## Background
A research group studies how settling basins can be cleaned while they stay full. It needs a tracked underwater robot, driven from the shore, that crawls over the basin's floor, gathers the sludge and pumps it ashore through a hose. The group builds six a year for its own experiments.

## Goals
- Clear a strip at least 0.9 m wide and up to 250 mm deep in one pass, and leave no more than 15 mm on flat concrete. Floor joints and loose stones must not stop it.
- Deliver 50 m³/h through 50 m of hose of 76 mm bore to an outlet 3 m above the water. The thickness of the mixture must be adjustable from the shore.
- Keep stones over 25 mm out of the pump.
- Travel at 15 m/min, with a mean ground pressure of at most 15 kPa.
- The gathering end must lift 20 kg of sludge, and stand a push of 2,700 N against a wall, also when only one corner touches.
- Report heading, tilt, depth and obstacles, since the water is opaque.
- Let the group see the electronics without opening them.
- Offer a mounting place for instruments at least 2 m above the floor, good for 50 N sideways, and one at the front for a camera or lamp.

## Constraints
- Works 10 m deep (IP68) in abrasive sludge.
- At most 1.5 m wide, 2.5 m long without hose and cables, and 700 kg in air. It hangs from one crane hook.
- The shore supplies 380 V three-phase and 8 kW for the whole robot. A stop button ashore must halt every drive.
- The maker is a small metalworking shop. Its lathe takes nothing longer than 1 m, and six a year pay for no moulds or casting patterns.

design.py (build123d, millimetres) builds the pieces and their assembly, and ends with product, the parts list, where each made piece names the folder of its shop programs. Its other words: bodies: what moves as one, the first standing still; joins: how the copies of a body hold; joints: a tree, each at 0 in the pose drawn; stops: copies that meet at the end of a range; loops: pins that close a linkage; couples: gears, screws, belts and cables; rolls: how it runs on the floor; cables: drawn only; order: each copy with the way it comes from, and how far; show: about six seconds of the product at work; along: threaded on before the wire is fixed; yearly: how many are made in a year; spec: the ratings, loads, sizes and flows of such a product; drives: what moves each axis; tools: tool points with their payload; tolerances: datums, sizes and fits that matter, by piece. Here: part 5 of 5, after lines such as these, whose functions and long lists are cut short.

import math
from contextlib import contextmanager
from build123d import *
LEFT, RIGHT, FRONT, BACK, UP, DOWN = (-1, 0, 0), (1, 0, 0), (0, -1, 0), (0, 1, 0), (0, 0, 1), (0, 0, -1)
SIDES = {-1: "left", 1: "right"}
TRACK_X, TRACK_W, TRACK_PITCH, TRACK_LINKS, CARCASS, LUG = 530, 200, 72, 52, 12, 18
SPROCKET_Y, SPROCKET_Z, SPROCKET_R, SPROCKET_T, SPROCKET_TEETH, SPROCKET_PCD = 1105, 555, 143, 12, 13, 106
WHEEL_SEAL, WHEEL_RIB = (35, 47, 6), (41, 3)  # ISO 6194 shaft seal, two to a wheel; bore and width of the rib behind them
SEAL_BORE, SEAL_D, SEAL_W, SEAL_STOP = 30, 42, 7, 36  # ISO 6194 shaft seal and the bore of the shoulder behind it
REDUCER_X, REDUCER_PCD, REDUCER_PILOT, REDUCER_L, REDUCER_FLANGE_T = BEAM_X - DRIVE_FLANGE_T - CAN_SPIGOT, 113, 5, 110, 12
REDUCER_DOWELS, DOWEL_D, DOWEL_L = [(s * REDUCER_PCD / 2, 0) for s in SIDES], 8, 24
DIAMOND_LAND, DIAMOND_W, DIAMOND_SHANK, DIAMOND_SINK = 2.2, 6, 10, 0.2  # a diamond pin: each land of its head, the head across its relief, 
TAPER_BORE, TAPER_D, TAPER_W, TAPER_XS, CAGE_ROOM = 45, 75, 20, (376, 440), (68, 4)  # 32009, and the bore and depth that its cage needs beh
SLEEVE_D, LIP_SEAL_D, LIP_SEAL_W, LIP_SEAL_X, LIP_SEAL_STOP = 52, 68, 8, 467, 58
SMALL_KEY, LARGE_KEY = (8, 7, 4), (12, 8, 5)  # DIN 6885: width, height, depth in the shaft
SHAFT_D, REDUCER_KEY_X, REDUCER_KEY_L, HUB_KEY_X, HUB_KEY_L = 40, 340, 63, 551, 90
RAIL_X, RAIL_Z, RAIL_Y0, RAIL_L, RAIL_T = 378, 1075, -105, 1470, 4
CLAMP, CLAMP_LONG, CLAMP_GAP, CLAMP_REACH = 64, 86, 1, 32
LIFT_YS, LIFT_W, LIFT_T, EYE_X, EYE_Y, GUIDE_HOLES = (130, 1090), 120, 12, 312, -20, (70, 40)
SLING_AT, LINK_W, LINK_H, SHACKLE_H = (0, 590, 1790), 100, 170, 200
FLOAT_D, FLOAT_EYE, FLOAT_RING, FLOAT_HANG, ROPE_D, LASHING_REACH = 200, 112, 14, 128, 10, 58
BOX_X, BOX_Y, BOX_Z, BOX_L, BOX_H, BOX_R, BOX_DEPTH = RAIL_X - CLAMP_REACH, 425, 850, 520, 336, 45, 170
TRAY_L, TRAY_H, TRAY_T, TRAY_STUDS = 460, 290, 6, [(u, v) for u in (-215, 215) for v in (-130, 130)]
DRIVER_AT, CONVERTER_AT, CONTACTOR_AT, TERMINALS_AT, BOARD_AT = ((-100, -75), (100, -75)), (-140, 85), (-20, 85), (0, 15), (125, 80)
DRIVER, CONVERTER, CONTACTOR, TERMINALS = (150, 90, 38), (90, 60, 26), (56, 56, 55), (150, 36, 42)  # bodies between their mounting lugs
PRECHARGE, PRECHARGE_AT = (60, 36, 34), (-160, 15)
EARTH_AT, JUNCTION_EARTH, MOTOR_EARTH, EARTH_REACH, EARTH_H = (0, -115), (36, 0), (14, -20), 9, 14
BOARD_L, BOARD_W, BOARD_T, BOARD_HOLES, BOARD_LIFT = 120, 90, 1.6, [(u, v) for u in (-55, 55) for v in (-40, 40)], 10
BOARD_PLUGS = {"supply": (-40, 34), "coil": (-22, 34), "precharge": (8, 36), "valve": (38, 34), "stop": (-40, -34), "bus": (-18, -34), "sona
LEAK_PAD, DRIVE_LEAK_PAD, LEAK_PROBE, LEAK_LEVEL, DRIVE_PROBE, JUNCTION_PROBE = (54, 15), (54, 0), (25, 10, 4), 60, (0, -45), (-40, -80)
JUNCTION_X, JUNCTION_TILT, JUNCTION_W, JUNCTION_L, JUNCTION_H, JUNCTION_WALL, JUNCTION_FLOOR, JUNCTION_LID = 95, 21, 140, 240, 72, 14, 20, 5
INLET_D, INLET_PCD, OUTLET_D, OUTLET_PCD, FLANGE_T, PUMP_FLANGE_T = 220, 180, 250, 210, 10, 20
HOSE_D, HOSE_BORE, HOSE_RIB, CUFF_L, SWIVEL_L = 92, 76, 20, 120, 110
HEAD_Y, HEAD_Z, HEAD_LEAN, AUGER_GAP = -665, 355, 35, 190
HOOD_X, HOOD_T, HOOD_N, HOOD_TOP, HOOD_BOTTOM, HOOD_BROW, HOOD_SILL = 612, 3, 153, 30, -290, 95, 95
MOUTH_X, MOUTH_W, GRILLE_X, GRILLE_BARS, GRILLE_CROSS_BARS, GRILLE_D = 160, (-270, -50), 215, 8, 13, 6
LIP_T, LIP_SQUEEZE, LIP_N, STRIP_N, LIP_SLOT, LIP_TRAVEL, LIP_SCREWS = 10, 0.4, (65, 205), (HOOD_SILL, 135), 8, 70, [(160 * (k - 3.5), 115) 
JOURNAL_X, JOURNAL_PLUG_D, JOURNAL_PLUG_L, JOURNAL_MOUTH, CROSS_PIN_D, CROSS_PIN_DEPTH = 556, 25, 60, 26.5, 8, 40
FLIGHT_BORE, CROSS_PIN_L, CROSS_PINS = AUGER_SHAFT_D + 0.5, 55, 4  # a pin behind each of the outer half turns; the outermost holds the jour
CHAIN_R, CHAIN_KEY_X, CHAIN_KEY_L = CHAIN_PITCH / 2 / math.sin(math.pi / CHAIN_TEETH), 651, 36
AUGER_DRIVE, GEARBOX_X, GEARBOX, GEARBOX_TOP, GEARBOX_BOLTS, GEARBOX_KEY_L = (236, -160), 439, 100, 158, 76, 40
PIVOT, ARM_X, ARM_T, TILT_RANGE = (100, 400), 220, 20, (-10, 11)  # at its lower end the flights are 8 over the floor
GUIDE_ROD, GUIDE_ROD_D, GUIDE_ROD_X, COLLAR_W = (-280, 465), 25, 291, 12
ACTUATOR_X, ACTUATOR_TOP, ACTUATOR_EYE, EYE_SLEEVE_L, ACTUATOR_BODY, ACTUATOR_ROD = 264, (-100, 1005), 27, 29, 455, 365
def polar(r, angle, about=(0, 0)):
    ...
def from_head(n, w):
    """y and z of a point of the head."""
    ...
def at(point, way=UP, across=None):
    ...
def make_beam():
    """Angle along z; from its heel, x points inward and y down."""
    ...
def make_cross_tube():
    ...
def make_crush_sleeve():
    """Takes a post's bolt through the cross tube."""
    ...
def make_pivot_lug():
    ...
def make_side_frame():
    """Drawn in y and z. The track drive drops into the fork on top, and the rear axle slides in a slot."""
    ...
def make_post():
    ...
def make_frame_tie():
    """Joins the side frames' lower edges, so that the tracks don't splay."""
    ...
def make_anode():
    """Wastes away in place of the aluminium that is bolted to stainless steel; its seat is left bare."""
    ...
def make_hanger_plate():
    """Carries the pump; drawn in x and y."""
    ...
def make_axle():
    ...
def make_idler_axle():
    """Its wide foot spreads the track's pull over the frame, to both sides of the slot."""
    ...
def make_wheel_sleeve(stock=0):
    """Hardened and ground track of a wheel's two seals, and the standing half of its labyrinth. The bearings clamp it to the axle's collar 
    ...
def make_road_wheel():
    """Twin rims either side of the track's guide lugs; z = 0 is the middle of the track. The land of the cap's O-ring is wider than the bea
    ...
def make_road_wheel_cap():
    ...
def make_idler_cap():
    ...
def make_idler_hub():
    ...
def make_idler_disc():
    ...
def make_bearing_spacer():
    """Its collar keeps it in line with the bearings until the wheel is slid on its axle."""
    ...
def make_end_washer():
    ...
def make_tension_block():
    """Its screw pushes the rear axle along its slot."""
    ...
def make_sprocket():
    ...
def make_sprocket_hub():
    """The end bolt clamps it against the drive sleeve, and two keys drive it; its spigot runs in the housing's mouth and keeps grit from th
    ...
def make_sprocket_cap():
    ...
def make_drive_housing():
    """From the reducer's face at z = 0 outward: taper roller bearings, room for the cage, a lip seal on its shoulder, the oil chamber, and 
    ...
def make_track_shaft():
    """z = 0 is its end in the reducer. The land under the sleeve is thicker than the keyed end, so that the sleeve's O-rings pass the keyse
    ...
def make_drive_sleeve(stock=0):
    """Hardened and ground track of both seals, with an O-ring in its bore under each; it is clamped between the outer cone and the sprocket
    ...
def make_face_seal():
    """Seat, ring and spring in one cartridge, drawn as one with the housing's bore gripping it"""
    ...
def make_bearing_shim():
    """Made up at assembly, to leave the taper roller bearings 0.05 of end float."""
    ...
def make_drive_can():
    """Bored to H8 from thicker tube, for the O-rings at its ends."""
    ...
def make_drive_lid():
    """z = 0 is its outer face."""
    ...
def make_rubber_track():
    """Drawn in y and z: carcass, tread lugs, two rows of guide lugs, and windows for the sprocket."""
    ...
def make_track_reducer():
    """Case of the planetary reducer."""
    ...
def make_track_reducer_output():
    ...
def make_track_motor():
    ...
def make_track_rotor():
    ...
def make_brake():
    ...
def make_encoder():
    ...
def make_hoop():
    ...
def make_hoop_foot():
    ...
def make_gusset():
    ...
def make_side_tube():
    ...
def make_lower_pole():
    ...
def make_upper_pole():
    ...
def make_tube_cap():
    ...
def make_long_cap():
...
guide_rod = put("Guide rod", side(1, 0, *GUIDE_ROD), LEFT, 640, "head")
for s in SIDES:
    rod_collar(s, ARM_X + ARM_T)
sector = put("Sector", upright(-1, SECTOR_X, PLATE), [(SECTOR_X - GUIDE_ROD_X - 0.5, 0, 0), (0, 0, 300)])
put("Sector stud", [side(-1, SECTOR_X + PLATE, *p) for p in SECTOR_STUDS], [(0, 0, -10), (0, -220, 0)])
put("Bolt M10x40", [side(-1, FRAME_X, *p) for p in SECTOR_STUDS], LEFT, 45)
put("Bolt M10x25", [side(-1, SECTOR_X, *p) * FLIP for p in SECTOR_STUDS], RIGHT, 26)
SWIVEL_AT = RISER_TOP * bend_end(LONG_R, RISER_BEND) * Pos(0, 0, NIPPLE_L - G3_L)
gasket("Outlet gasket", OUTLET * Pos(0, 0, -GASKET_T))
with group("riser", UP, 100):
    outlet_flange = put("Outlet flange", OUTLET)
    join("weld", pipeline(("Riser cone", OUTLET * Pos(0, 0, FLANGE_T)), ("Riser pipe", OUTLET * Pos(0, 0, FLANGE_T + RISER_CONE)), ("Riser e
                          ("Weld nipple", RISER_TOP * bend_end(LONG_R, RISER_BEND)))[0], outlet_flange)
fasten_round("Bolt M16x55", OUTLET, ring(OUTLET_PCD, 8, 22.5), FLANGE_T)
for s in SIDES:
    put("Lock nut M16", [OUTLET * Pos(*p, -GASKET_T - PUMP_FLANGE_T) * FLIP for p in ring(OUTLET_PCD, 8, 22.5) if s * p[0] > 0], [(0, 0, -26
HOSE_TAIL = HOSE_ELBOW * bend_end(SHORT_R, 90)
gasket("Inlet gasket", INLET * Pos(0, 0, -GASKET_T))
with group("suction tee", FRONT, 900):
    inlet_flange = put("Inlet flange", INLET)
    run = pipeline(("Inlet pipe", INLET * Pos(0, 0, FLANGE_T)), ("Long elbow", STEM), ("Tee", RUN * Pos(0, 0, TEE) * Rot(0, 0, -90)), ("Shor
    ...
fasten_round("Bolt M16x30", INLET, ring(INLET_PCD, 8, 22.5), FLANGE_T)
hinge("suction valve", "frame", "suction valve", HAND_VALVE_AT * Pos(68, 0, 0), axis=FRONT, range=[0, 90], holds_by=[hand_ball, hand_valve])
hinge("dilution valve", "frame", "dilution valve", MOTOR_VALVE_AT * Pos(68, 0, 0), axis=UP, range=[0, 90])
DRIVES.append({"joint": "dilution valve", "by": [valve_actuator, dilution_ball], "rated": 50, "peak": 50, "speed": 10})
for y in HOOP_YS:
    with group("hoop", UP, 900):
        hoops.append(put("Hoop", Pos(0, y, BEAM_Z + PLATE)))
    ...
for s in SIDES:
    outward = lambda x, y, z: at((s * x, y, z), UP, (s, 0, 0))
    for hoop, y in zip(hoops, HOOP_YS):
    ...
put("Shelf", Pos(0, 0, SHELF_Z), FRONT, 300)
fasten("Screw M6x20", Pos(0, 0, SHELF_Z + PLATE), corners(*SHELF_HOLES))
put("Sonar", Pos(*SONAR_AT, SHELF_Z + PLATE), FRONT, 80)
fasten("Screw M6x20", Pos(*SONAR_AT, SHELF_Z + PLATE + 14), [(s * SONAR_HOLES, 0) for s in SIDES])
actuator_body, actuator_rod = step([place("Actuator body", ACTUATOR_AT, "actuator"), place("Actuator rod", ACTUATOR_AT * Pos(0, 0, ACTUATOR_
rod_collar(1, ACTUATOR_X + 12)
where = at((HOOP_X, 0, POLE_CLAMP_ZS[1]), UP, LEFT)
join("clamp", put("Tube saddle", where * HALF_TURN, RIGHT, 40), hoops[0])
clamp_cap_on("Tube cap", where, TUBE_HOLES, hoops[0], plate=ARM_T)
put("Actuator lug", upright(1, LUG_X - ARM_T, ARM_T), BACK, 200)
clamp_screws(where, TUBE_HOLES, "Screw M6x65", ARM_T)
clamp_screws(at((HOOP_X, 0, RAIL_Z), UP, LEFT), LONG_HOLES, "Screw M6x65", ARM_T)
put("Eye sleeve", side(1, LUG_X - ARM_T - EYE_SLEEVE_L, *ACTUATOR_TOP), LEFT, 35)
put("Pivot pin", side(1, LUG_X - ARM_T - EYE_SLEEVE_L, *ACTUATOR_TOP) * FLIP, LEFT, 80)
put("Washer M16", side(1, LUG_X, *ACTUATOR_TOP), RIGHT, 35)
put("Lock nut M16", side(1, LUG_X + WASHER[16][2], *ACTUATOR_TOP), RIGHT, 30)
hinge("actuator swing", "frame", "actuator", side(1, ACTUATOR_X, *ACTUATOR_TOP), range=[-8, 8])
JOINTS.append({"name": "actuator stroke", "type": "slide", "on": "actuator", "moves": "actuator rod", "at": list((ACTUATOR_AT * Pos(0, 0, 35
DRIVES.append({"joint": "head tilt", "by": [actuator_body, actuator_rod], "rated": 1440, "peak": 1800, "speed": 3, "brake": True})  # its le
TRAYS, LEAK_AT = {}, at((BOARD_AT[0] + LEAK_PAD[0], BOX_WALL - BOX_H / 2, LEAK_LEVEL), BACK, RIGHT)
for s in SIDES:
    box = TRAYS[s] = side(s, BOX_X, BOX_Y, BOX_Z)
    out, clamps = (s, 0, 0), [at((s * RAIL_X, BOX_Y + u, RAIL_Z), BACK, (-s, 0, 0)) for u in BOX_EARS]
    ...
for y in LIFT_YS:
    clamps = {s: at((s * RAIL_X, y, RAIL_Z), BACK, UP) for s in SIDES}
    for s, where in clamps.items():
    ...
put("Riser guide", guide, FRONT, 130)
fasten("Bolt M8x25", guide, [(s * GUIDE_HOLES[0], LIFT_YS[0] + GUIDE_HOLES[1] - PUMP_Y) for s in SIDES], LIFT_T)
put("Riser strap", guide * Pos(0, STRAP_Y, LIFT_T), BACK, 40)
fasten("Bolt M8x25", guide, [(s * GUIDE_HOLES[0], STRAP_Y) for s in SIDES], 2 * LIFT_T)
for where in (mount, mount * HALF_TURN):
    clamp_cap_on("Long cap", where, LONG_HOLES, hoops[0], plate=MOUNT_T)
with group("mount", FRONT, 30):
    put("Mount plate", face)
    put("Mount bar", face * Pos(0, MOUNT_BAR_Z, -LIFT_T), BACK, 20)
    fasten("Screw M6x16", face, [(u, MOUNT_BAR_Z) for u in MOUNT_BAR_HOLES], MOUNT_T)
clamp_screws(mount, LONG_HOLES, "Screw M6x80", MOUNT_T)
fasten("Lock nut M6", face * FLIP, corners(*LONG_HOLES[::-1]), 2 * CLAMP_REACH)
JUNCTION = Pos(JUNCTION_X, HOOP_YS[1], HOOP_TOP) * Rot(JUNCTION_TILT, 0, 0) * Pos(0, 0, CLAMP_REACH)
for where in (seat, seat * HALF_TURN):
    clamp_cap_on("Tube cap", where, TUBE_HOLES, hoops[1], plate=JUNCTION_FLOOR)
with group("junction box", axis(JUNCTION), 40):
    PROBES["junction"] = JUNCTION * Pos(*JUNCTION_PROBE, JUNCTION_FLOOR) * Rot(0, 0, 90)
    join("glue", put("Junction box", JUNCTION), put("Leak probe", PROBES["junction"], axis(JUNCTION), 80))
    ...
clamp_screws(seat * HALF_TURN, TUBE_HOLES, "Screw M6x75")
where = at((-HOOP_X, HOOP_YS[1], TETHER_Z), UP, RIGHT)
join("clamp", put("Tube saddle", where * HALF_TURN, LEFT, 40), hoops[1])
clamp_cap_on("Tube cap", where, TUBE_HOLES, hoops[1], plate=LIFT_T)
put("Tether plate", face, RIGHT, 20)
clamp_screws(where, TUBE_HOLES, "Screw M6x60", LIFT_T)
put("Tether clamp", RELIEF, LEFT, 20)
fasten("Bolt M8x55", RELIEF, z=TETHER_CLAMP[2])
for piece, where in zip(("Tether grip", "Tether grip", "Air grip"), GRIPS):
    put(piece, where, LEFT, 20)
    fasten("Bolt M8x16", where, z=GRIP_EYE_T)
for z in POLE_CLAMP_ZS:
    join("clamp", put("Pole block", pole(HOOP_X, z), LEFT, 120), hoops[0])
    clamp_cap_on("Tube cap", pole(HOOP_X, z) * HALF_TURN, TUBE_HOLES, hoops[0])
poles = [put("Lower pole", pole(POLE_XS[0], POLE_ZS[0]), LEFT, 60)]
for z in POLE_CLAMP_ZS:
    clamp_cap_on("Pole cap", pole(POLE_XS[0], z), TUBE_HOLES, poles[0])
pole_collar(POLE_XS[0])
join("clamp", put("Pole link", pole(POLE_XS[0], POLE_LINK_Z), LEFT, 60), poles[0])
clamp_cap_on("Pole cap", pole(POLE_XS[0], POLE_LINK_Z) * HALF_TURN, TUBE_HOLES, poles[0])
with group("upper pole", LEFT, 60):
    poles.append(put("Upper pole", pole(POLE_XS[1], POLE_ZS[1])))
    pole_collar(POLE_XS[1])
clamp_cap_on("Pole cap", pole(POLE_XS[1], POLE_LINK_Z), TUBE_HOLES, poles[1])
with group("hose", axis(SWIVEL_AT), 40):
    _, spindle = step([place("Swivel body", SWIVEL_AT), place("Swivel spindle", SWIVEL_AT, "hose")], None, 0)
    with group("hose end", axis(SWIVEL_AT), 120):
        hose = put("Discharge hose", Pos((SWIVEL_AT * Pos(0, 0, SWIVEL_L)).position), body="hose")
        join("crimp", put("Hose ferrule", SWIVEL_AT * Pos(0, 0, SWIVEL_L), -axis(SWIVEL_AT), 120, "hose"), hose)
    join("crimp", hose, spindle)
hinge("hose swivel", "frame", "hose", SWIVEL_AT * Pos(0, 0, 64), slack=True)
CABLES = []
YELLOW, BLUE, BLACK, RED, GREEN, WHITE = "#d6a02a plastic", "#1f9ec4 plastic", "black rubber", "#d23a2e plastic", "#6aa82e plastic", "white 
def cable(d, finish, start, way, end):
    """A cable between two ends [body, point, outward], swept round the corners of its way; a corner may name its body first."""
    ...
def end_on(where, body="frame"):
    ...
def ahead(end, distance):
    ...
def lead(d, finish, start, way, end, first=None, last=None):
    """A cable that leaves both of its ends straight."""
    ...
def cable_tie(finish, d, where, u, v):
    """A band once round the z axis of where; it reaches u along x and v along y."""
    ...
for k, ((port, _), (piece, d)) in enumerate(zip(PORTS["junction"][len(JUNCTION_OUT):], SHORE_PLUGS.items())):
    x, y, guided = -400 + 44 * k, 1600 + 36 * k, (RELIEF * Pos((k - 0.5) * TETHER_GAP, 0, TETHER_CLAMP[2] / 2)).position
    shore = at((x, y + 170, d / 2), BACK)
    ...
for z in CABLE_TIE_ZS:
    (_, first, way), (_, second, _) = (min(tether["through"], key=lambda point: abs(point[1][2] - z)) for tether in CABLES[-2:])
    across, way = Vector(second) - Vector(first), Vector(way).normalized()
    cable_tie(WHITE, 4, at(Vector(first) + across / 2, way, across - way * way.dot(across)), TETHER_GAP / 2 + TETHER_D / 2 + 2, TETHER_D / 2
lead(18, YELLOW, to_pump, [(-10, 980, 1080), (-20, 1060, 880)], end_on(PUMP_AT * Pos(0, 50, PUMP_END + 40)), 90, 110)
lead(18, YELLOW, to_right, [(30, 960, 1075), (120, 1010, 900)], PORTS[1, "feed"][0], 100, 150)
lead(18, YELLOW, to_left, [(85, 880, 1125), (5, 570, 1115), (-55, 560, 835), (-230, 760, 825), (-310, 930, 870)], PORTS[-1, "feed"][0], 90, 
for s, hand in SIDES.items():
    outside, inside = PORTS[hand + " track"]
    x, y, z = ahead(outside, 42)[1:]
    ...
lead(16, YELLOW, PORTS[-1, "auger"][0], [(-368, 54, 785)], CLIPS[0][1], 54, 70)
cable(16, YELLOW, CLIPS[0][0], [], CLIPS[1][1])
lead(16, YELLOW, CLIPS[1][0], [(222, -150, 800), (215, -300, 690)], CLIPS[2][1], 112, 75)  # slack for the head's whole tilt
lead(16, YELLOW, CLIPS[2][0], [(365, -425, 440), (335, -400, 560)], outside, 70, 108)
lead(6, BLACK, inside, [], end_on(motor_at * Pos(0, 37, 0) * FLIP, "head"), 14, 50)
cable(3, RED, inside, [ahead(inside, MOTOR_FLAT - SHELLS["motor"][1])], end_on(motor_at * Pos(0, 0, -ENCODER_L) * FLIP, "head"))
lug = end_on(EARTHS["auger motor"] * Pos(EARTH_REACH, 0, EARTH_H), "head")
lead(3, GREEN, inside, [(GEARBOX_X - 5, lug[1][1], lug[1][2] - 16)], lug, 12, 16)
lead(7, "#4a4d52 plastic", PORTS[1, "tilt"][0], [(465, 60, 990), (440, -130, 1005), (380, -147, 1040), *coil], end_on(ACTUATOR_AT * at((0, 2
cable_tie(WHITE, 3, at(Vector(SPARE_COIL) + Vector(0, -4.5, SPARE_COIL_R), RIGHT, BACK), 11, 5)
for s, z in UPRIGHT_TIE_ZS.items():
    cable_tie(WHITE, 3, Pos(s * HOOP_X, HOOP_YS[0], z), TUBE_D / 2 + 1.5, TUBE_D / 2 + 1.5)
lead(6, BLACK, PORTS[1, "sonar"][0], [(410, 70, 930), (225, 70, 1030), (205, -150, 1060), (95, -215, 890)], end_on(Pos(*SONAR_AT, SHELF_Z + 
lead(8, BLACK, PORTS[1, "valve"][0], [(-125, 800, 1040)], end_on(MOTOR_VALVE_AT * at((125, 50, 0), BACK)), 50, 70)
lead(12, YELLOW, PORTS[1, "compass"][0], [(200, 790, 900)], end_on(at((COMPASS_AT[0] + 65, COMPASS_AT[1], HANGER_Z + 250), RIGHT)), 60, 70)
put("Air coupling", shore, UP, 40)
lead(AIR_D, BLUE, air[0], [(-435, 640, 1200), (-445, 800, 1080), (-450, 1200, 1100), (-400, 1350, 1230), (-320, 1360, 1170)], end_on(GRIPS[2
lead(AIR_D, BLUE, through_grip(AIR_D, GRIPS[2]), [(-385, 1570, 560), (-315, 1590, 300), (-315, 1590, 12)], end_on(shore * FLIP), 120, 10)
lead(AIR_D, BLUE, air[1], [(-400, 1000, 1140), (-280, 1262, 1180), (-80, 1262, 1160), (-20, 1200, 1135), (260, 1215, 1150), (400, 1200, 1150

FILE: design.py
# Wires in the boxes and in the junction box
for s, box in TRAYS.items():
    def top(spot, size, u=0, v=0):
        return end_on(box * Pos(spot[0] + u, spot[1] + v, TRAY_T + size[2]))

    def pad(name):
        return end_on(box * Pos(*BOARD_AT, TRAY_T + BOARD_LIFT + BOARD_T) * Pos(*{**BOARD_PLUGS, "leak": LEAK_PAD, "drive leak": DRIVE_LEAK_PAD}[name]))

    def arch(d, finish, a, b, level):
        cable(d, finish, a, [(s * (BOX_X + level), *a[1][1:]), (s * (BOX_X + level), *b[1][1:])], b)

    def from_port(d, use, b, level):
        a = PORTS[s, use][1]
        cable(d, BLACK, a, [ahead(a, 4 * d), (s * (BOX_X + level), *b[1][1:])], b)

    rear, front = DRIVER_AT[::-s]
    arch(5, RED, top(TERMINALS_AT, TERMINALS, 0), top(CONTACTOR_AT, CONTACTOR, 0, 14), 100)
    for k, driver in enumerate(DRIVER_AT):
        way = math.copysign(1, driver[0])
        arch(5, RED, top(CONTACTOR_AT, CONTACTOR, 18 * way, -14), top(driver, DRIVER, -50 * way, 30), 108 + 8 * k)
        arch(5, BLUE, top(TERMINALS_AT, TERMINALS, 28 * way), top(driver, DRIVER, 0, 30), 84)
    arch(3, RED, top(TERMINALS_AT, TERMINALS, -66, 10), top(PRECHARGE_AT, PRECHARGE, 20, -8), 66)
    arch(3, RED, top(PRECHARGE_AT, PRECHARGE, 0, 8), top(CONTACTOR_AT, CONTACTOR, -18, 0), 94)
    arch(2.5, BLUE, pad("precharge"), top(PRECHARGE_AT, PRECHARGE, -20), 150)
    arch(2.5, BLUE, pad("precharge"), top(CONTACTOR_AT, CONTACTOR, -18, 18), 92)
    arch(4, RED, top(TERMINALS_AT, TERMINALS, -54), top(CONVERTER_AT, CONVERTER, -26), 76)
    arch(4, RED, top(CONVERTER_AT, CONVERTER, 26, 20), pad("supply"), 124)
    arch(3, BLUE, pad("coil"), top(CONTACTOR_AT, CONTACTOR, 18, 14), 84)
    arch(2.5, BLACK, top(TERMINALS_AT, TERMINALS, 54), pad("stop"), 72)
    arch(2.5, BLUE, pad("bus"), top(DRIVER_AT[1], DRIVER, 50, 30), 66)
    arch(3, BLUE, top(DRIVER_AT[0], DRIVER, 50, -30), top(DRIVER_AT[1], DRIVER, -50, -30), 64)
    arch(3, GREEN, end_on(EARTHS[s] * Pos(EARTH_REACH, 0, EARTH_H)), top(TERMINALS_AT, TERMINALS, 14, -8), 96)
    cable(2.5, BLACK, pad("leak"), [(s * (BOX_X + LEAK_LEVEL), *pad("leak")[1][1:])], end_on(box * LEAK_AT * Pos(0, 0, LEAK_PROBE[2])))
    from_port(8, "feed", top(TERMINALS_AT, TERMINALS, s * 68, -12), 140)
    from_port(7, "track", top(rear, DRIVER, s * 10, -20), 120)
    from_port(2.5, "track", pad("drive leak"), 156)
    from_port(7, "tilt" if s > 0 else "auger", top(front, DRIVER, -s * 10, -20), 130)
    for use in ("sonar", "compass", "valve") * (s > 0):
        from_port(2.5, use, pad(use), 162 if use == "sonar" else 104)
for (_, inside), (port, _) in zip(PORTS["junction"], JUNCTION_PORTS):
    u, v, z = port.position
    if u:
        cable(4, RED, inside, [(JUNCTION * Pos(u, v / 2, z)).position], end_on(JUNCTION * at((math.copysign(TERMINALS[1] / 2, u), v / 2, z), (u, 0, 0))))
    else:
        cable(4, RED, inside, [], end_on(JUNCTION * at((0, -TERMINALS[0] / 2, z), FRONT)))
probe = end_on(PROBES["junction"] * Pos(0, 0, LEAK_PROBE[2]))
cable(2, BLACK, probe, [ahead(probe, 30)], end_on(JUNCTION * at((-TERMINALS[1] / 2, JUNCTION_PROBE[1] + 10, JUNCTION_FLOOR + LEAK_PROBE[2] + 30), LEFT)))
lug = end_on(EARTHS["junction"] * Pos(EARTH_REACH, 0, EARTH_H))
cable(3, GREEN, lug, [ahead(lug, 16)], end_on(JUNCTION * at((TERMINALS[1] / 2, EARTH_REACH, JUNCTION_FLOOR + EARTH_H + 16), RIGHT)))

# Suction hose, from the hood under the chassis and up beside the pump to the hand valve: one ribbed hose with its two cuffs, drawn between them as a cable so that it bends
inlet, outlet = end_on(SPIGOT_AT * Pos(0, 0, 25 + CUFF_L), "head"), end_on(HOSE_TAIL * Pos(0, 0, 12 + CUFF_L))
cable(HOSE_D - 4, "#4a2a26 plastic", inlet, [ahead(inlet, 70), (130, 170, 280), (185, 570, 255), (178, 570, outlet[1][2]), ahead(outlet, 60)], outlet)

# Four-leg wire rope sling and its master link, drawn as taut cables, as they hang from the crane's hook
SLING, WIRE = Vector(SLING_AT), "#6d7074 paint"
for s in SIDES:
    for y in LIFT_YS:
        eye, link = Vector(s * EYE_X, y + EYE_Y, RAIL_Z + CLAMP_REACH + LIFT_T + 65.5), SLING + Vector(s * 24, math.copysign(9, y - SLING.Y), -6)
        cable(10, WIRE, ["frame", eye, link - eye], [], ["frame", link, eye - link])
        put("Sling ferrule", [at(eye + (link - eye) * share, link - eye) for share in (0.3, 0.78)], UP, 30)
    cable(16, WIRE, ["frame", SLING, (s, 0, 0)], [SLING + Vector(s * LINK_W / 2, 0, z) for z in (0, LINK_H)], ["frame", SLING + Vector(0, 0, LINK_H), (s, 0, 0)])
SHACKLE = SLING + Vector(0, 0, LINK_H - 15)
cable_tie(WIRE, 14, at(SHACKLE + Vector(0, 0, SHACKLE_H / 2), RIGHT, UP), SHACKLE_H / 2, 26)

# Floats: two hang on the shackle and hold it up for the crane's hook, two carry the hose and the tethers over the tracks; a green rope lashes the hose's arch to the link
for s, hand in SIDES.items():
    top, eye = SHACKLE + Vector(0, 0, SHACKLE_H), Pos(SHACKLE + Vector(s * 24, 0, SHACKLE_H - 55)) * Rot(0, s * FLOAT_HANG, 0)
    put("Float", eye, axis(eye), 60, body := f"{hand} float")
    knot = (eye * Pos(0, 0, -FLOAT_RING)).position
    cable(ROPE_D, WIRE, ["frame", top, knot - top], [], [body, knot, top - knot])
    JOINTS.append({"name": body, "type": "ball", "on": "frame", "moves": body, "at": list(top), "axis": UP, "slack": True})
HOSE_LINE = hose_line().moved(Pos((SWIVEL_AT * Pos(0, 0, SWIVEL_L)).position))


def on_hose(share, toward):
    """A frame at that share of the hose's length: z along it, x toward that side."""
    way = HOSE_LINE.tangent_at(share)
    return at(HOSE_LINE.position_at(share), way, Vector(toward) - way * way.dot(Vector(toward)))


for share, toward in ((0.82, (-0.8, 0, 1)), (0.96, (0, -1, 0.3))):
    where = on_hose(share, toward)
    ball = put("Float", where * Pos(LASHING_REACH + FLOAT_RING) * Rot(0, 90, 0), axis(where, RIGHT), 60, "hose")
    join("tie", rope := put("Lashing", where, "tied", body="hose"), hose)
    join("linked", ball, rope)
where, r = on_hose(0.12, UP), (HOSE_D + ROPE_D) / 2
cable_tie("#1d8a62 plastic", ROPE_D, where, r, r)
lead(ROPE_D, "#1d8a62 plastic", end_on(where * at((r, 0, 0), RIGHT)), [], ["frame", SLING + Vector(0, 0, -8), DOWN])

TRAVEL, PUSH = 600, 2700
TRACK_TURN = 360 * TRAVEL / (SPROCKET_TEETH * TRACK_PITCH)
HOSE_MOUTH = list((SWIVEL_AT * Pos(0, 0, SWIVEL_L)).position + Vector(HOSE_PATH[-1]) + Vector(15, 0, 0))
product = {
    "name": "Tracked sludge dredging robot",
    "yearly": 6,
    "pieces": PIECES,
    "bodies": BODIES,
    "joins": JOINS,
    "joints": JOINTS,
    "stops": [{"joint": "head tilt", "at": angle, "between": [guide_rod, sector]} for angle in TILT_RANGE] + [{"joint": "lip setting", "at": end, "between": [blade, lip_bolts[0]]} for end in (0, LIP_TRAVEL)],
    "loops": [{"between": ["actuator rod", "head"], "at": [ACTUATOR_X, *GUIDE_ROD], "axis": RIGHT}],
    "couples": COUPLES,
    "rolls": {"along": FRONT, "wheels": []},
    "drives": DRIVES,
    "tools": [{"on": hood, "at": [0, *from_head(0, -AUGER_GAP / 2)], "payload_kg": 20}],
    "tolerances": {"Drive housing": {"general": "ISO 2768-mK", "datums": [[*polar(REDUCER_PCD / 2, 60), 0], [TAPER_D / 2, 0, REDUCER_PILOT]],  # the reducer's face, and the bore for its pilot
                                     "features": [{"at": [*p, REDUCER_PILOT], "d": DIAMOND_SHANK, "size": "H7", "position": 0.05} for p in REDUCER_DOWELS]}},
    "cables": CABLES,
    "order": ORDER,
    "show": [{"move": {"head tilt": 10, "lip setting": LIP_TRAVEL}, "seconds": 0.8},
             {"move": {"head tilt": TILT_RANGE[0], "auger drive": 360, "impeller": 720}, "seconds": 1.4},
             {"move": {"roll": TRAVEL, "left track": TRACK_TURN, "right track": TRACK_TURN, "auger drive": 1800, "impeller": 3600, "dilution valve": 60}, "seconds": 3, "steady": True},
             {"move": {"head tilt": 0, "auger drive": 2160, "dilution valve": 0}, "seconds": 0.8}],
    "spec": {
        "grams": 500000,
        "volts": 380, "watts": 8000, "ip": 68,  # the pump's feed, and the power of both feeds
        "mates": [[outlet_flange, f"PCD {OUTLET_PCD}"], [inlet_flange, f"PCD {INLET_PCD}"]],
        "loads": [{"on": hood, "newtons": PUSH, "way": BACK, "at": [0, *from_head(HOOD_N - HOOD_T, -20)]},
                  {"on": auger_shaft, "newtons": PUSH, "way": BACK, "at": [0, *from_head(0, -AUGER_GAP)]}],
        "flows": [{"of": "water", "bar": 1.5, "in": list((HOSE_TAIL * Pos(0, 0, CUFF_L)).position), "out": HOSE_MOUTH, "open": {"suction valve": 0}, "shut": {"suction valve": 90}, "bore": 60},
                  {"of": "water", "in": list((HEAD * Pos(0, HOOD_N + 10, sum(MOUTH_W) / 2)).position), "out": list((SPIGOT_AT * Pos(0, 0, CUFF_L)).position), "bore": 60}]},
}


def copies(piece, shape):
    return [where * shape for where in PLACES[piece]]


if __name__ == "__main__":
    assembly = Compound(children=[
        *copies("Cross tube", make_cross_tube()),  # Cross tube
        *copies("Beam", make_beam()),  # Beam
        *copies("Pivot lug", make_pivot_lug()),  # Pivot lug
        *copies("Crush sleeve", make_crush_sleeve()),  # Crush sleeve
        *copies("Post", make_post()),  # Post
        *copies("Side frame", make_side_frame()),  # Side frame
        *copies("Drive housing", make_drive_housing()),  # Drive housing
        *copies("Track shaft", make_track_shaft()),  # Track shaft
        *copies("Taper cone", make_taper_cone()),  # Taper cone
        *copies("Taper cup", make_taper_cup()),  # Taper cup
        *copies("Reducer key", make_key(LARGE_KEY, REDUCER_KEY_L)),  # Reducer key
        *copies("Bearing shim", make_bearing_shim()),  # Bearing shim
        *copies("Drive seal", make_shaft_seal(SLEEVE_D, LIP_SEAL_D, LIP_SEAL_W)),  # Drive seal
        *copies("Track reducer", make_track_reducer()),  # Track reducer
        *copies("Track reducer output", make_track_reducer_output()),  # Track reducer output
        *copies("Track motor", make_track_motor()),  # Track motor
        *copies("Track rotor", make_track_rotor()),  # Track rotor
        *copies("Track brake", make_brake()),  # Track brake
        *copies("Track encoder", make_encoder()),  # Track encoder
        *copies("Can O ring", make_o_ring(*O_RINGS["Can O ring"])),  # Can O ring
        *copies("Drive can", make_drive_can()),  # Drive can
        *copies("Drive lid", make_drive_lid()),  # Drive lid
        *copies("Socket", make_socket()),  # Socket
        *copies("Plug", make_plug()),  # Plug
        *copies("Hub key", make_key(LARGE_KEY, HUB_KEY_L)),  # Hub key
        *copies("Sprocket hub", make_sprocket_hub()),  # Sprocket hub
        *copies("Sprocket", make_sprocket()),  # Sprocket
        *copies("Sprocket cap", make_sprocket_cap()),  # Sprocket cap
        *copies("Axle", make_axle()),  # Axle
        *copies("Idler hub", make_idler_hub()),  # Idler hub
        *copies("Shaft seal", make_shaft_seal(SEAL_BORE, SEAL_D, SEAL_W)),  # Shaft seal
        *copies("Idler disc", make_idler_disc()),  # Idler disc
        *copies("Inner ring", make_inner_ring()),  # Inner ring
        *copies("Outer ring", make_outer_ring()),  # Outer ring
        *copies("Bearing spacer", make_bearing_spacer()),  # Bearing spacer
        *copies("End washer", make_end_washer()),  # End washer
        *copies("Idler cap", make_idler_cap()),  # Idler cap
        *copies("Cap O ring", make_o_ring(*O_RINGS["Cap O ring"])),  # Cap O ring
        *copies("Idler O ring", make_o_ring(*O_RINGS["Idler O ring"])),  # Idler O ring
        *copies("Road wheel", make_road_wheel()),  # Road wheel
        *copies("Road wheel cap", make_road_wheel_cap()),  # Road wheel cap
        *copies("Tension block", make_tension_block()),  # Tension block
        *copies("Rubber track", make_rubber_track()),  # Rubber track
        *copies("Pump casing", make_pump_casing()),  # Pump casing
        *copies("Pump housing", make_pump_housing()),  # Pump housing
        *copies("Pump stator", make_pump_stator()),  # Pump stator
        *copies("Pump rotor", make_pump_rotor()),  # Pump rotor
        *copies("Pump seal", make_pump_seal()),  # Pump seal
        *copies("Pump bearing", make_pump_bearing()),  # Pump bearing
        *copies("Rubber mount", make_rubber_mount()),  # Rubber mount
        *copies("Hanger plate", make_hanger_plate()),  # Hanger plate
        *copies("Cable clip", make_cable_clip()),  # Cable clip
        *copies("Compass", make_compass()),  # Compass
        *copies("Hood", make_hood()),  # Hood
        *copies("Hood rib", make_hood_rib()),  # Hood rib
        *copies("Grille bar", make_grille_bar()),  # Grille bar
        *copies("Grille cross bar", make_grille_cross_bar()),  # Grille cross bar
        *copies("Funnel", make_funnel()),  # Funnel
        *copies("Funnel cheek", make_funnel_cheek()),  # Funnel cheek
        *copies("Suction spigot", make_suction_spigot()),  # Suction spigot
        *copies("Gearbox bracket", make_gearbox_bracket()),  # Gearbox bracket
        *copies("Scraper lip", make_scraper_lip()),  # Scraper lip
        *copies("Lip strip", make_lip_strip()),  # Lip strip
        *copies("Arm", make_arm()),  # Arm
        *copies("Arm bush", make_arm_bush()),  # Arm bush
        *copies("Cross bar", make_cross_bar()),  # Cross bar
        *copies("Auger gearbox", make_auger_gearbox()),  # Auger gearbox
        *copies("Auger gearbox output", make_auger_gearbox_output()),  # Auger gearbox output
        *copies("Auger motor", make_auger_motor()),  # Auger motor
        *copies("Auger rotor", make_auger_rotor()),  # Auger rotor
        *copies("Auger encoder", make_encoder()),  # Auger encoder
        *copies("Motor O ring", make_o_ring(*O_RINGS["Motor O ring"])),  # Motor O ring
        *copies("Motor can", make_motor_can()),  # Motor can
        *copies("Motor cap", make_motor_cap()),  # Motor cap
        *copies("Earth lug", make_earth_lug()),  # Earth lug
        *copies("Auger drive shaft", make_auger_drive_shaft()),  # Auger drive shaft
        *copies("Gearbox key", make_key(SMALL_KEY, GEARBOX_KEY_L)),  # Gearbox key
        *copies("Bearing block", make_bearing_block()),  # Bearing block
        *copies("Left flight", make_left_flight()),  # Left flight
        *copies("Right flight", make_right_flight()),  # Right flight
        *copies("Flight tie", make_flight_tie()),  # Flight tie
        *copies("Left end plate", make_left_end_plate()),  # Left end plate
        *copies("Blind cover", make_blind_cover()),  # Blind cover
        *copies("Right end plate", make_right_end_plate()),  # Right end plate
        *copies("Seal cover", make_seal_cover()),  # Seal cover
        *copies("Seal sleeve", make_seal_sleeve()),  # Seal sleeve
        *copies("Chain key", make_key(SMALL_KEY, CHAIN_KEY_L)),  # Chain key
        *copies("Chain sprocket", make_chain_sprocket()),  # Chain sprocket
        *copies("Tensioner post", make_tensioner_post()),  # Tensioner post
        *copies("Tensioner disc", make_tensioner_disc()),  # Tensioner disc
        *copies("Chain", make_chain()),  # Chain
        *copies("Hose cuff", make_hose_cuff()),  # Hose cuff
        *copies("Hose clamp", make_hose_clamp()),  # Hose clamp
        *copies("Pivot pin", make_pivot_pin()),  # Pivot pin
        *copies("Guide rod", make_guide_rod()),  # Guide rod
        *copies("Rod collar", make_rod_collar()),  # Rod collar
        *copies("Sector", make_sector()),  # Sector
        *copies("Sector stud", make_sector_stud()),  # Sector stud
        *copies("Outlet gasket", make_outlet_gasket()),  # Outlet gasket
        *copies("Outlet flange", make_outlet_flange()),  # Outlet flange
        *copies("Riser cone", make_riser_cone()),  # Riser cone
        *copies("Riser pipe", make_riser_pipe()),  # Riser pipe
        *copies("Riser elbow", make_riser_elbow()),  # Riser elbow
        *copies("Weld nipple", make_weld_nipple()),  # Weld nipple
        *copies("Inlet gasket", make_inlet_gasket()),  # Inlet gasket
        *copies("Inlet flange", make_inlet_flange()),  # Inlet flange
        *copies("Inlet pipe", make_inlet_pipe()),  # Inlet pipe
        *copies("Long elbow", make_long_elbow()),  # Long elbow
        *copies("Tee", make_tee()),  # Tee
        *copies("Short elbow", make_short_elbow()),  # Short elbow
        *copies("Dilution pipe", make_dilution_pipe()),  # Dilution pipe
        *copies("Hand valve", make_hand_valve()),  # Hand valve
        *copies("Hand valve ball", make_hand_valve_ball()),  # Hand valve ball
        *copies("Lever grip", make_lever_grip()),  # Lever grip
        *copies("Hose elbow", make_hose_elbow()),  # Hose elbow
        *copies("Dilution valve", make_dilution_valve()),  # Dilution valve
        *copies("Dilution ball", make_dilution_ball()),  # Dilution ball
        *copies("Valve actuator", make_valve_actuator()),  # Valve actuator
        *copies("Strainer", make_strainer()),  # Strainer
        *copies("Hoop", make_hoop()),  # Hoop
        *copies("Hoop foot", make_hoop_foot()),  # Hoop foot
        *copies("Gusset", make_gusset()),  # Gusset
        *copies("Cross block", make_cross_block()),  # Cross block
        *copies("Long cap", make_long_cap()),  # Long cap
        *copies("Side tube", make_side_tube()),  # Side tube
        *copies("Wide cap", make_wide_cap()),  # Wide cap
        *copies("Shelf block", make_shelf_block()),  # Shelf block
        *copies("Tube cap", make_tube_cap()),  # Tube cap
        *copies("Shelf", make_shelf()),  # Shelf
        *copies("Sonar", make_sonar()),  # Sonar
        *copies("Tube saddle", make_tube_saddle()),  # Tube saddle
        *copies("Box back", make_box_back()),  # Box back
        *copies("Weld stud", make_weld_stud()),  # Weld stud
        *copies("Left box wall", make_left_box_wall()),  # Left box wall
        *copies("Box flange", make_box_flange()),  # Box flange
        *copies("Tray", make_tray()),  # Tray
        *copies("Motor driver", make_motor_driver()),  # Motor driver
        *copies("Converter", make_converter()),  # Converter
        *copies("Contactor", make_contactor()),  # Contactor
        *copies("Terminal block", make_terminal_block()),  # Terminal block
        *copies("Standoff", make_standoff()),  # Standoff
        *copies("Controller board", make_controller_board()),  # Controller board
        *copies("Leak probe", make_leak_probe()),  # Leak probe
        *copies("Blanking plug", make_blanking_plug()),  # Blanking plug
        *copies("Air fitting", make_air_fitting()),  # Air fitting
        *copies("Window gasket", make_window_gasket()),  # Window gasket
        *copies("Window", make_window()),  # Window
        *copies("Window bezel", make_window_bezel()),  # Window bezel
        *copies("Right box wall", make_right_box_wall()),  # Right box wall
        *copies("Lift plate", make_lift_plate()),  # Lift plate
        *copies("Lifting eye", make_lifting_eye()),  # Lifting eye
        *copies("Riser guide", make_riser_guide()),  # Riser guide
        *copies("Mount plate", make_mount_plate()),  # Mount plate
        *copies("Mount bar", make_mount_bar()),  # Mount bar
        *copies("Junction box", make_junction_box()),  # Junction box
        *copies("Junction gasket", make_junction_gasket()),  # Junction gasket
        *copies("Junction lid", make_junction_lid()),  # Junction lid
        *copies("Tether plate", make_tether_plate()),  # Tether plate
        *copies("Tether clamp", make_tether_clamp()),  # Tether clamp
        *copies("Pole block", make_pole_block()),  # Pole block
        *copies("Lower pole", make_lower_pole()),  # Lower pole
        *copies("Pole cap", make_pole_cap()),  # Pole cap
        *copies("Pole collar", make_pole_collar()),  # Pole collar
        *copies("Pole link", make_pole_link()),  # Pole link
        *copies("Upper pole", make_upper_pole()),  # Upper pole
        *copies("Actuator body", make_actuator_body()),  # Actuator body
        *copies("Actuator rod", make_actuator_rod()),  # Actuator rod
        *copies("Actuator lug", make_actuator_lug()),  # Actuator lug
        *copies("Eye sleeve", make_eye_sleeve()),  # Eye sleeve
        *copies("Swivel body", make_swivel_body()),  # Swivel body
        *copies("Swivel spindle", make_swivel_spindle()),  # Swivel spindle
        *copies("Discharge hose", make_discharge_hose()),  # Discharge hose
        *copies("Hose ferrule", make_hose_ferrule()),  # Hose ferrule
        *copies("Shore plug", make_shore_plug()),  # Shore plug
        *copies("Air coupling", make_air_coupling()),  # Air coupling
        *copies("Idler axle", make_idler_axle()),  # Idler axle
        *copies("Drive sleeve", make_drive_sleeve()),  # Drive sleeve
        *copies("Face seal", make_face_seal()),  # Face seal
        *copies("Dowel", make_diamond_pin()),  # Dowel
        *copies("Cross pin", make_dowel(CROSS_PIN_D, CROSS_PIN_L)),  # Cross pin
        *copies("Motor socket", make_motor_socket()),  # Motor socket
        *copies("Motor plug", make_motor_plug()),  # Motor plug
        *copies("Feed socket", make_feed_socket()),  # Feed socket
        *copies("Feed plug", make_feed_plug()),  # Feed plug
        *copies("Mains socket", make_mains_socket()),  # Mains socket
        *copies("Mains plug", make_mains_plug()),  # Mains plug
        *copies("Anode", make_anode()),  # Anode
        *copies("Frame tie", make_frame_tie()),  # Frame tie
        *copies("Snubbing washer", make_snubbing_washer()),  # Snubbing washer
        *copies("Hood stiffener", make_hood_stiffener()),  # Hood stiffener
        *copies("Arm lug", make_arm_lug()),  # Arm lug
        *copies("Auger shaft", make_auger_shaft()),  # Auger shaft
        *copies("Plain journal", make_plain_journal()),  # Plain journal
        *copies("Driven journal", make_driven_journal()),  # Driven journal
        *copies("Floating block", make_floating_block()),  # Floating block
        *copies("Precharge relay", make_precharge_relay()),  # Precharge relay
        *copies("Relief valve", make_relief_valve()),  # Relief valve
        *copies("Riser strap", make_riser_strap()),  # Riser strap
        *copies("Tether grip", make_tether_grip()),  # Tether grip
        *copies("Air grip", make_air_grip()),  # Air grip
        *copies("Feed shore plug", make_feed_shore_plug()),  # Feed shore plug
        *copies("Sling ferrule", make_sling_ferrule()),  # Sling ferrule
        *copies("Float", make_float()),  # Float
        *copies("Lashing", make_lashing()),  # Lashing
        *copies("Air outlet", make_air_fitting()),  # Air outlet
        *copies("Aligning inner ring", make_aligning_inner_ring()),  # Aligning inner ring
        *copies("Aligning outer ring", make_aligning_outer_ring()),  # Aligning outer ring
        *copies("Wheel sleeve", make_wheel_sleeve()),  # Wheel sleeve
        *copies("Wheel seal", make_shaft_seal(*WHEEL_SEAL)),  # Wheel seal
        *copies("Small inner ring", make_small_inner_ring()),  # Small inner ring
        *copies("Small outer ring", make_small_outer_ring()),  # Small outer ring
        *copies("Grease nipple", make_grease_nipple()),  # Grease nipple
        *copies("Gearbox neck", make_gearbox_neck()),  # Gearbox neck
        *copies("Bracket shim", make_bracket_shim()),  # Bracket shim
        *copies("Axle O ring", make_o_ring(*O_RINGS["Axle O ring"])),  # Axle O ring
        *copies("Sleeve O ring", make_o_ring(*O_RINGS["Sleeve O ring"])),  # Sleeve O ring
        *copies("Cover O ring", make_o_ring(*O_RINGS["Cover O ring"])),  # Cover O ring
        *copies("Neck O ring", make_o_ring(*O_RINGS["Neck O ring"])),  # Neck O ring
        *copies("Large washer M8", make_large_washer(8)),  # Large washer M8
        *copies("Bolt M6x35", make_bolt(6, 35)),  # Bolt M6x35
        *copies("Bolt M6x25", make_bolt(6, 25)),  # Bolt M6x25
        *copies("Bolt M8x25", make_bolt(8, 25)),  # Bolt M8x25
        *copies("Bolt M8x55", make_bolt(8, 55)),  # Bolt M8x55
        *copies("Bolt M10x25", make_bolt(10, 25)),  # Bolt M10x25
        *copies("Bolt M10x30", make_bolt(10, 30)),  # Bolt M10x30
        *copies("Bolt M10x40", make_bolt(10, 40)),  # Bolt M10x40
        *copies("Bolt M10x60", make_bolt(10, 60)),  # Bolt M10x60
        *copies("Bolt M12x25", make_bolt(12, 25)),  # Bolt M12x25
        *copies("Bolt M12x30", make_bolt(12, 30)),  # Bolt M12x30
        *copies("Bolt M12x65", make_bolt(12, 65)),  # Bolt M12x65
        *copies("Bolt M12x110", make_bolt(12, 110)),  # Bolt M12x110
        *copies("Countersunk screw M8x40", make_countersunk_screw(8, 40)),  # Countersunk screw M8x40
        *copies("Large washer M12", make_large_washer(12)),  # Large washer M12
        *copies("Large washer M20", make_large_washer(20)),  # Large washer M20
        *copies("Lock nut M6", make_lock_nut(6)),  # Lock nut M6
        *copies("Lock nut M8", make_lock_nut(8)),  # Lock nut M8

        *copies("Lock nut M12", make_lock_nut(12)),  # Lock nut M12
        *copies("Lock nut M16", make_lock_nut(16)),  # Lock nut M16
        *copies("Lock nut M20", make_lock_nut(20)),  # Lock nut M20
        *copies("Nut M12", make_nut(12)),  # Nut M12
        *copies("Nut M16", make_nut(16)),  # Nut M16
        *copies("Screw M3x6", make_cap_screw(3, 6)),  # Screw M3x6
        *copies("Screw M4x10", make_cap_screw(4, 10)),  # Screw M4x10
        *copies("Screw M4x20", make_cap_screw(4, 20)),  # Screw M4x20
        *copies("Screw M5x16", make_cap_screw(5, 16)),  # Screw M5x16
        *copies("Screw M5x20", make_cap_screw(5, 20)),  # Screw M5x20
        *copies("Screw M5x40", make_cap_screw(5, 40)),  # Screw M5x40
        *copies("Screw M6x12", make_cap_screw(6, 12)),  # Screw M6x12
        *copies("Screw M6x16", make_cap_screw(6, 16)),  # Screw M6x16
        *copies("Screw M6x20", make_cap_screw(6, 20)),  # Screw M6x20
        *copies("Screw M6x25", make_cap_screw(6, 25)),  # Screw M6x25
        *copies("Screw M6x30", make_cap_screw(6, 30)),  # Screw M6x30
        *copies("Screw M6x45", make_cap_screw(6, 45)),  # Screw M6x45
        *copies("Screw M6x60", make_cap_screw(6, 60)),  # Screw M6x60
        *copies("Screw M6x65", make_cap_screw(6, 65)),  # Screw M6x65
        *copies("Screw M6x75", make_cap_screw(6, 75)),  # Screw M6x75
        *copies("Screw M6x80", make_cap_screw(6, 80)),  # Screw M6x80
        *copies("Screw M8x16", make_cap_screw(8, 16)),  # Screw M8x16
        *copies("Screw M8x20", make_cap_screw(8, 20)),  # Screw M8x20
        *copies("Screw M8x25", make_cap_screw(8, 25)),  # Screw M8x25
        *copies("Screw M8x30", make_cap_screw(8, 30)),  # Screw M8x30
        *copies("Screw M8x35", make_cap_screw(8, 35)),  # Screw M8x35
        *copies("Set screw M6x10", make_set_screw(6, 10)),  # Set screw M6x10
        *copies("Tie rod M6x340", make_stud(6, 340)),  # Tie rod M6x340
        *copies("Bolt M8x16", make_bolt(8, 16)),  # Bolt M8x16
        *copies("Bolt M16x30", make_bolt(16, 30)),  # Bolt M16x30
        *copies("Bolt M16x55", make_bolt(16, 55)),  # Bolt M16x55
        *copies("Washer M6", make_washer(6)),  # Washer M6
        *copies("Thin nut M16x1.5", make_thin_nut(16)),  # Thin nut M16x1.5
        *copies("Thin nut M20x1.5", make_thin_nut(20)),  # Thin nut M20x1.5
        *copies("Thin nut M24x1.5", make_thin_nut(24)),  # Thin nut M24x1.5
        *copies("Washer M16", make_washer(16)),  # Washer M16
    ])
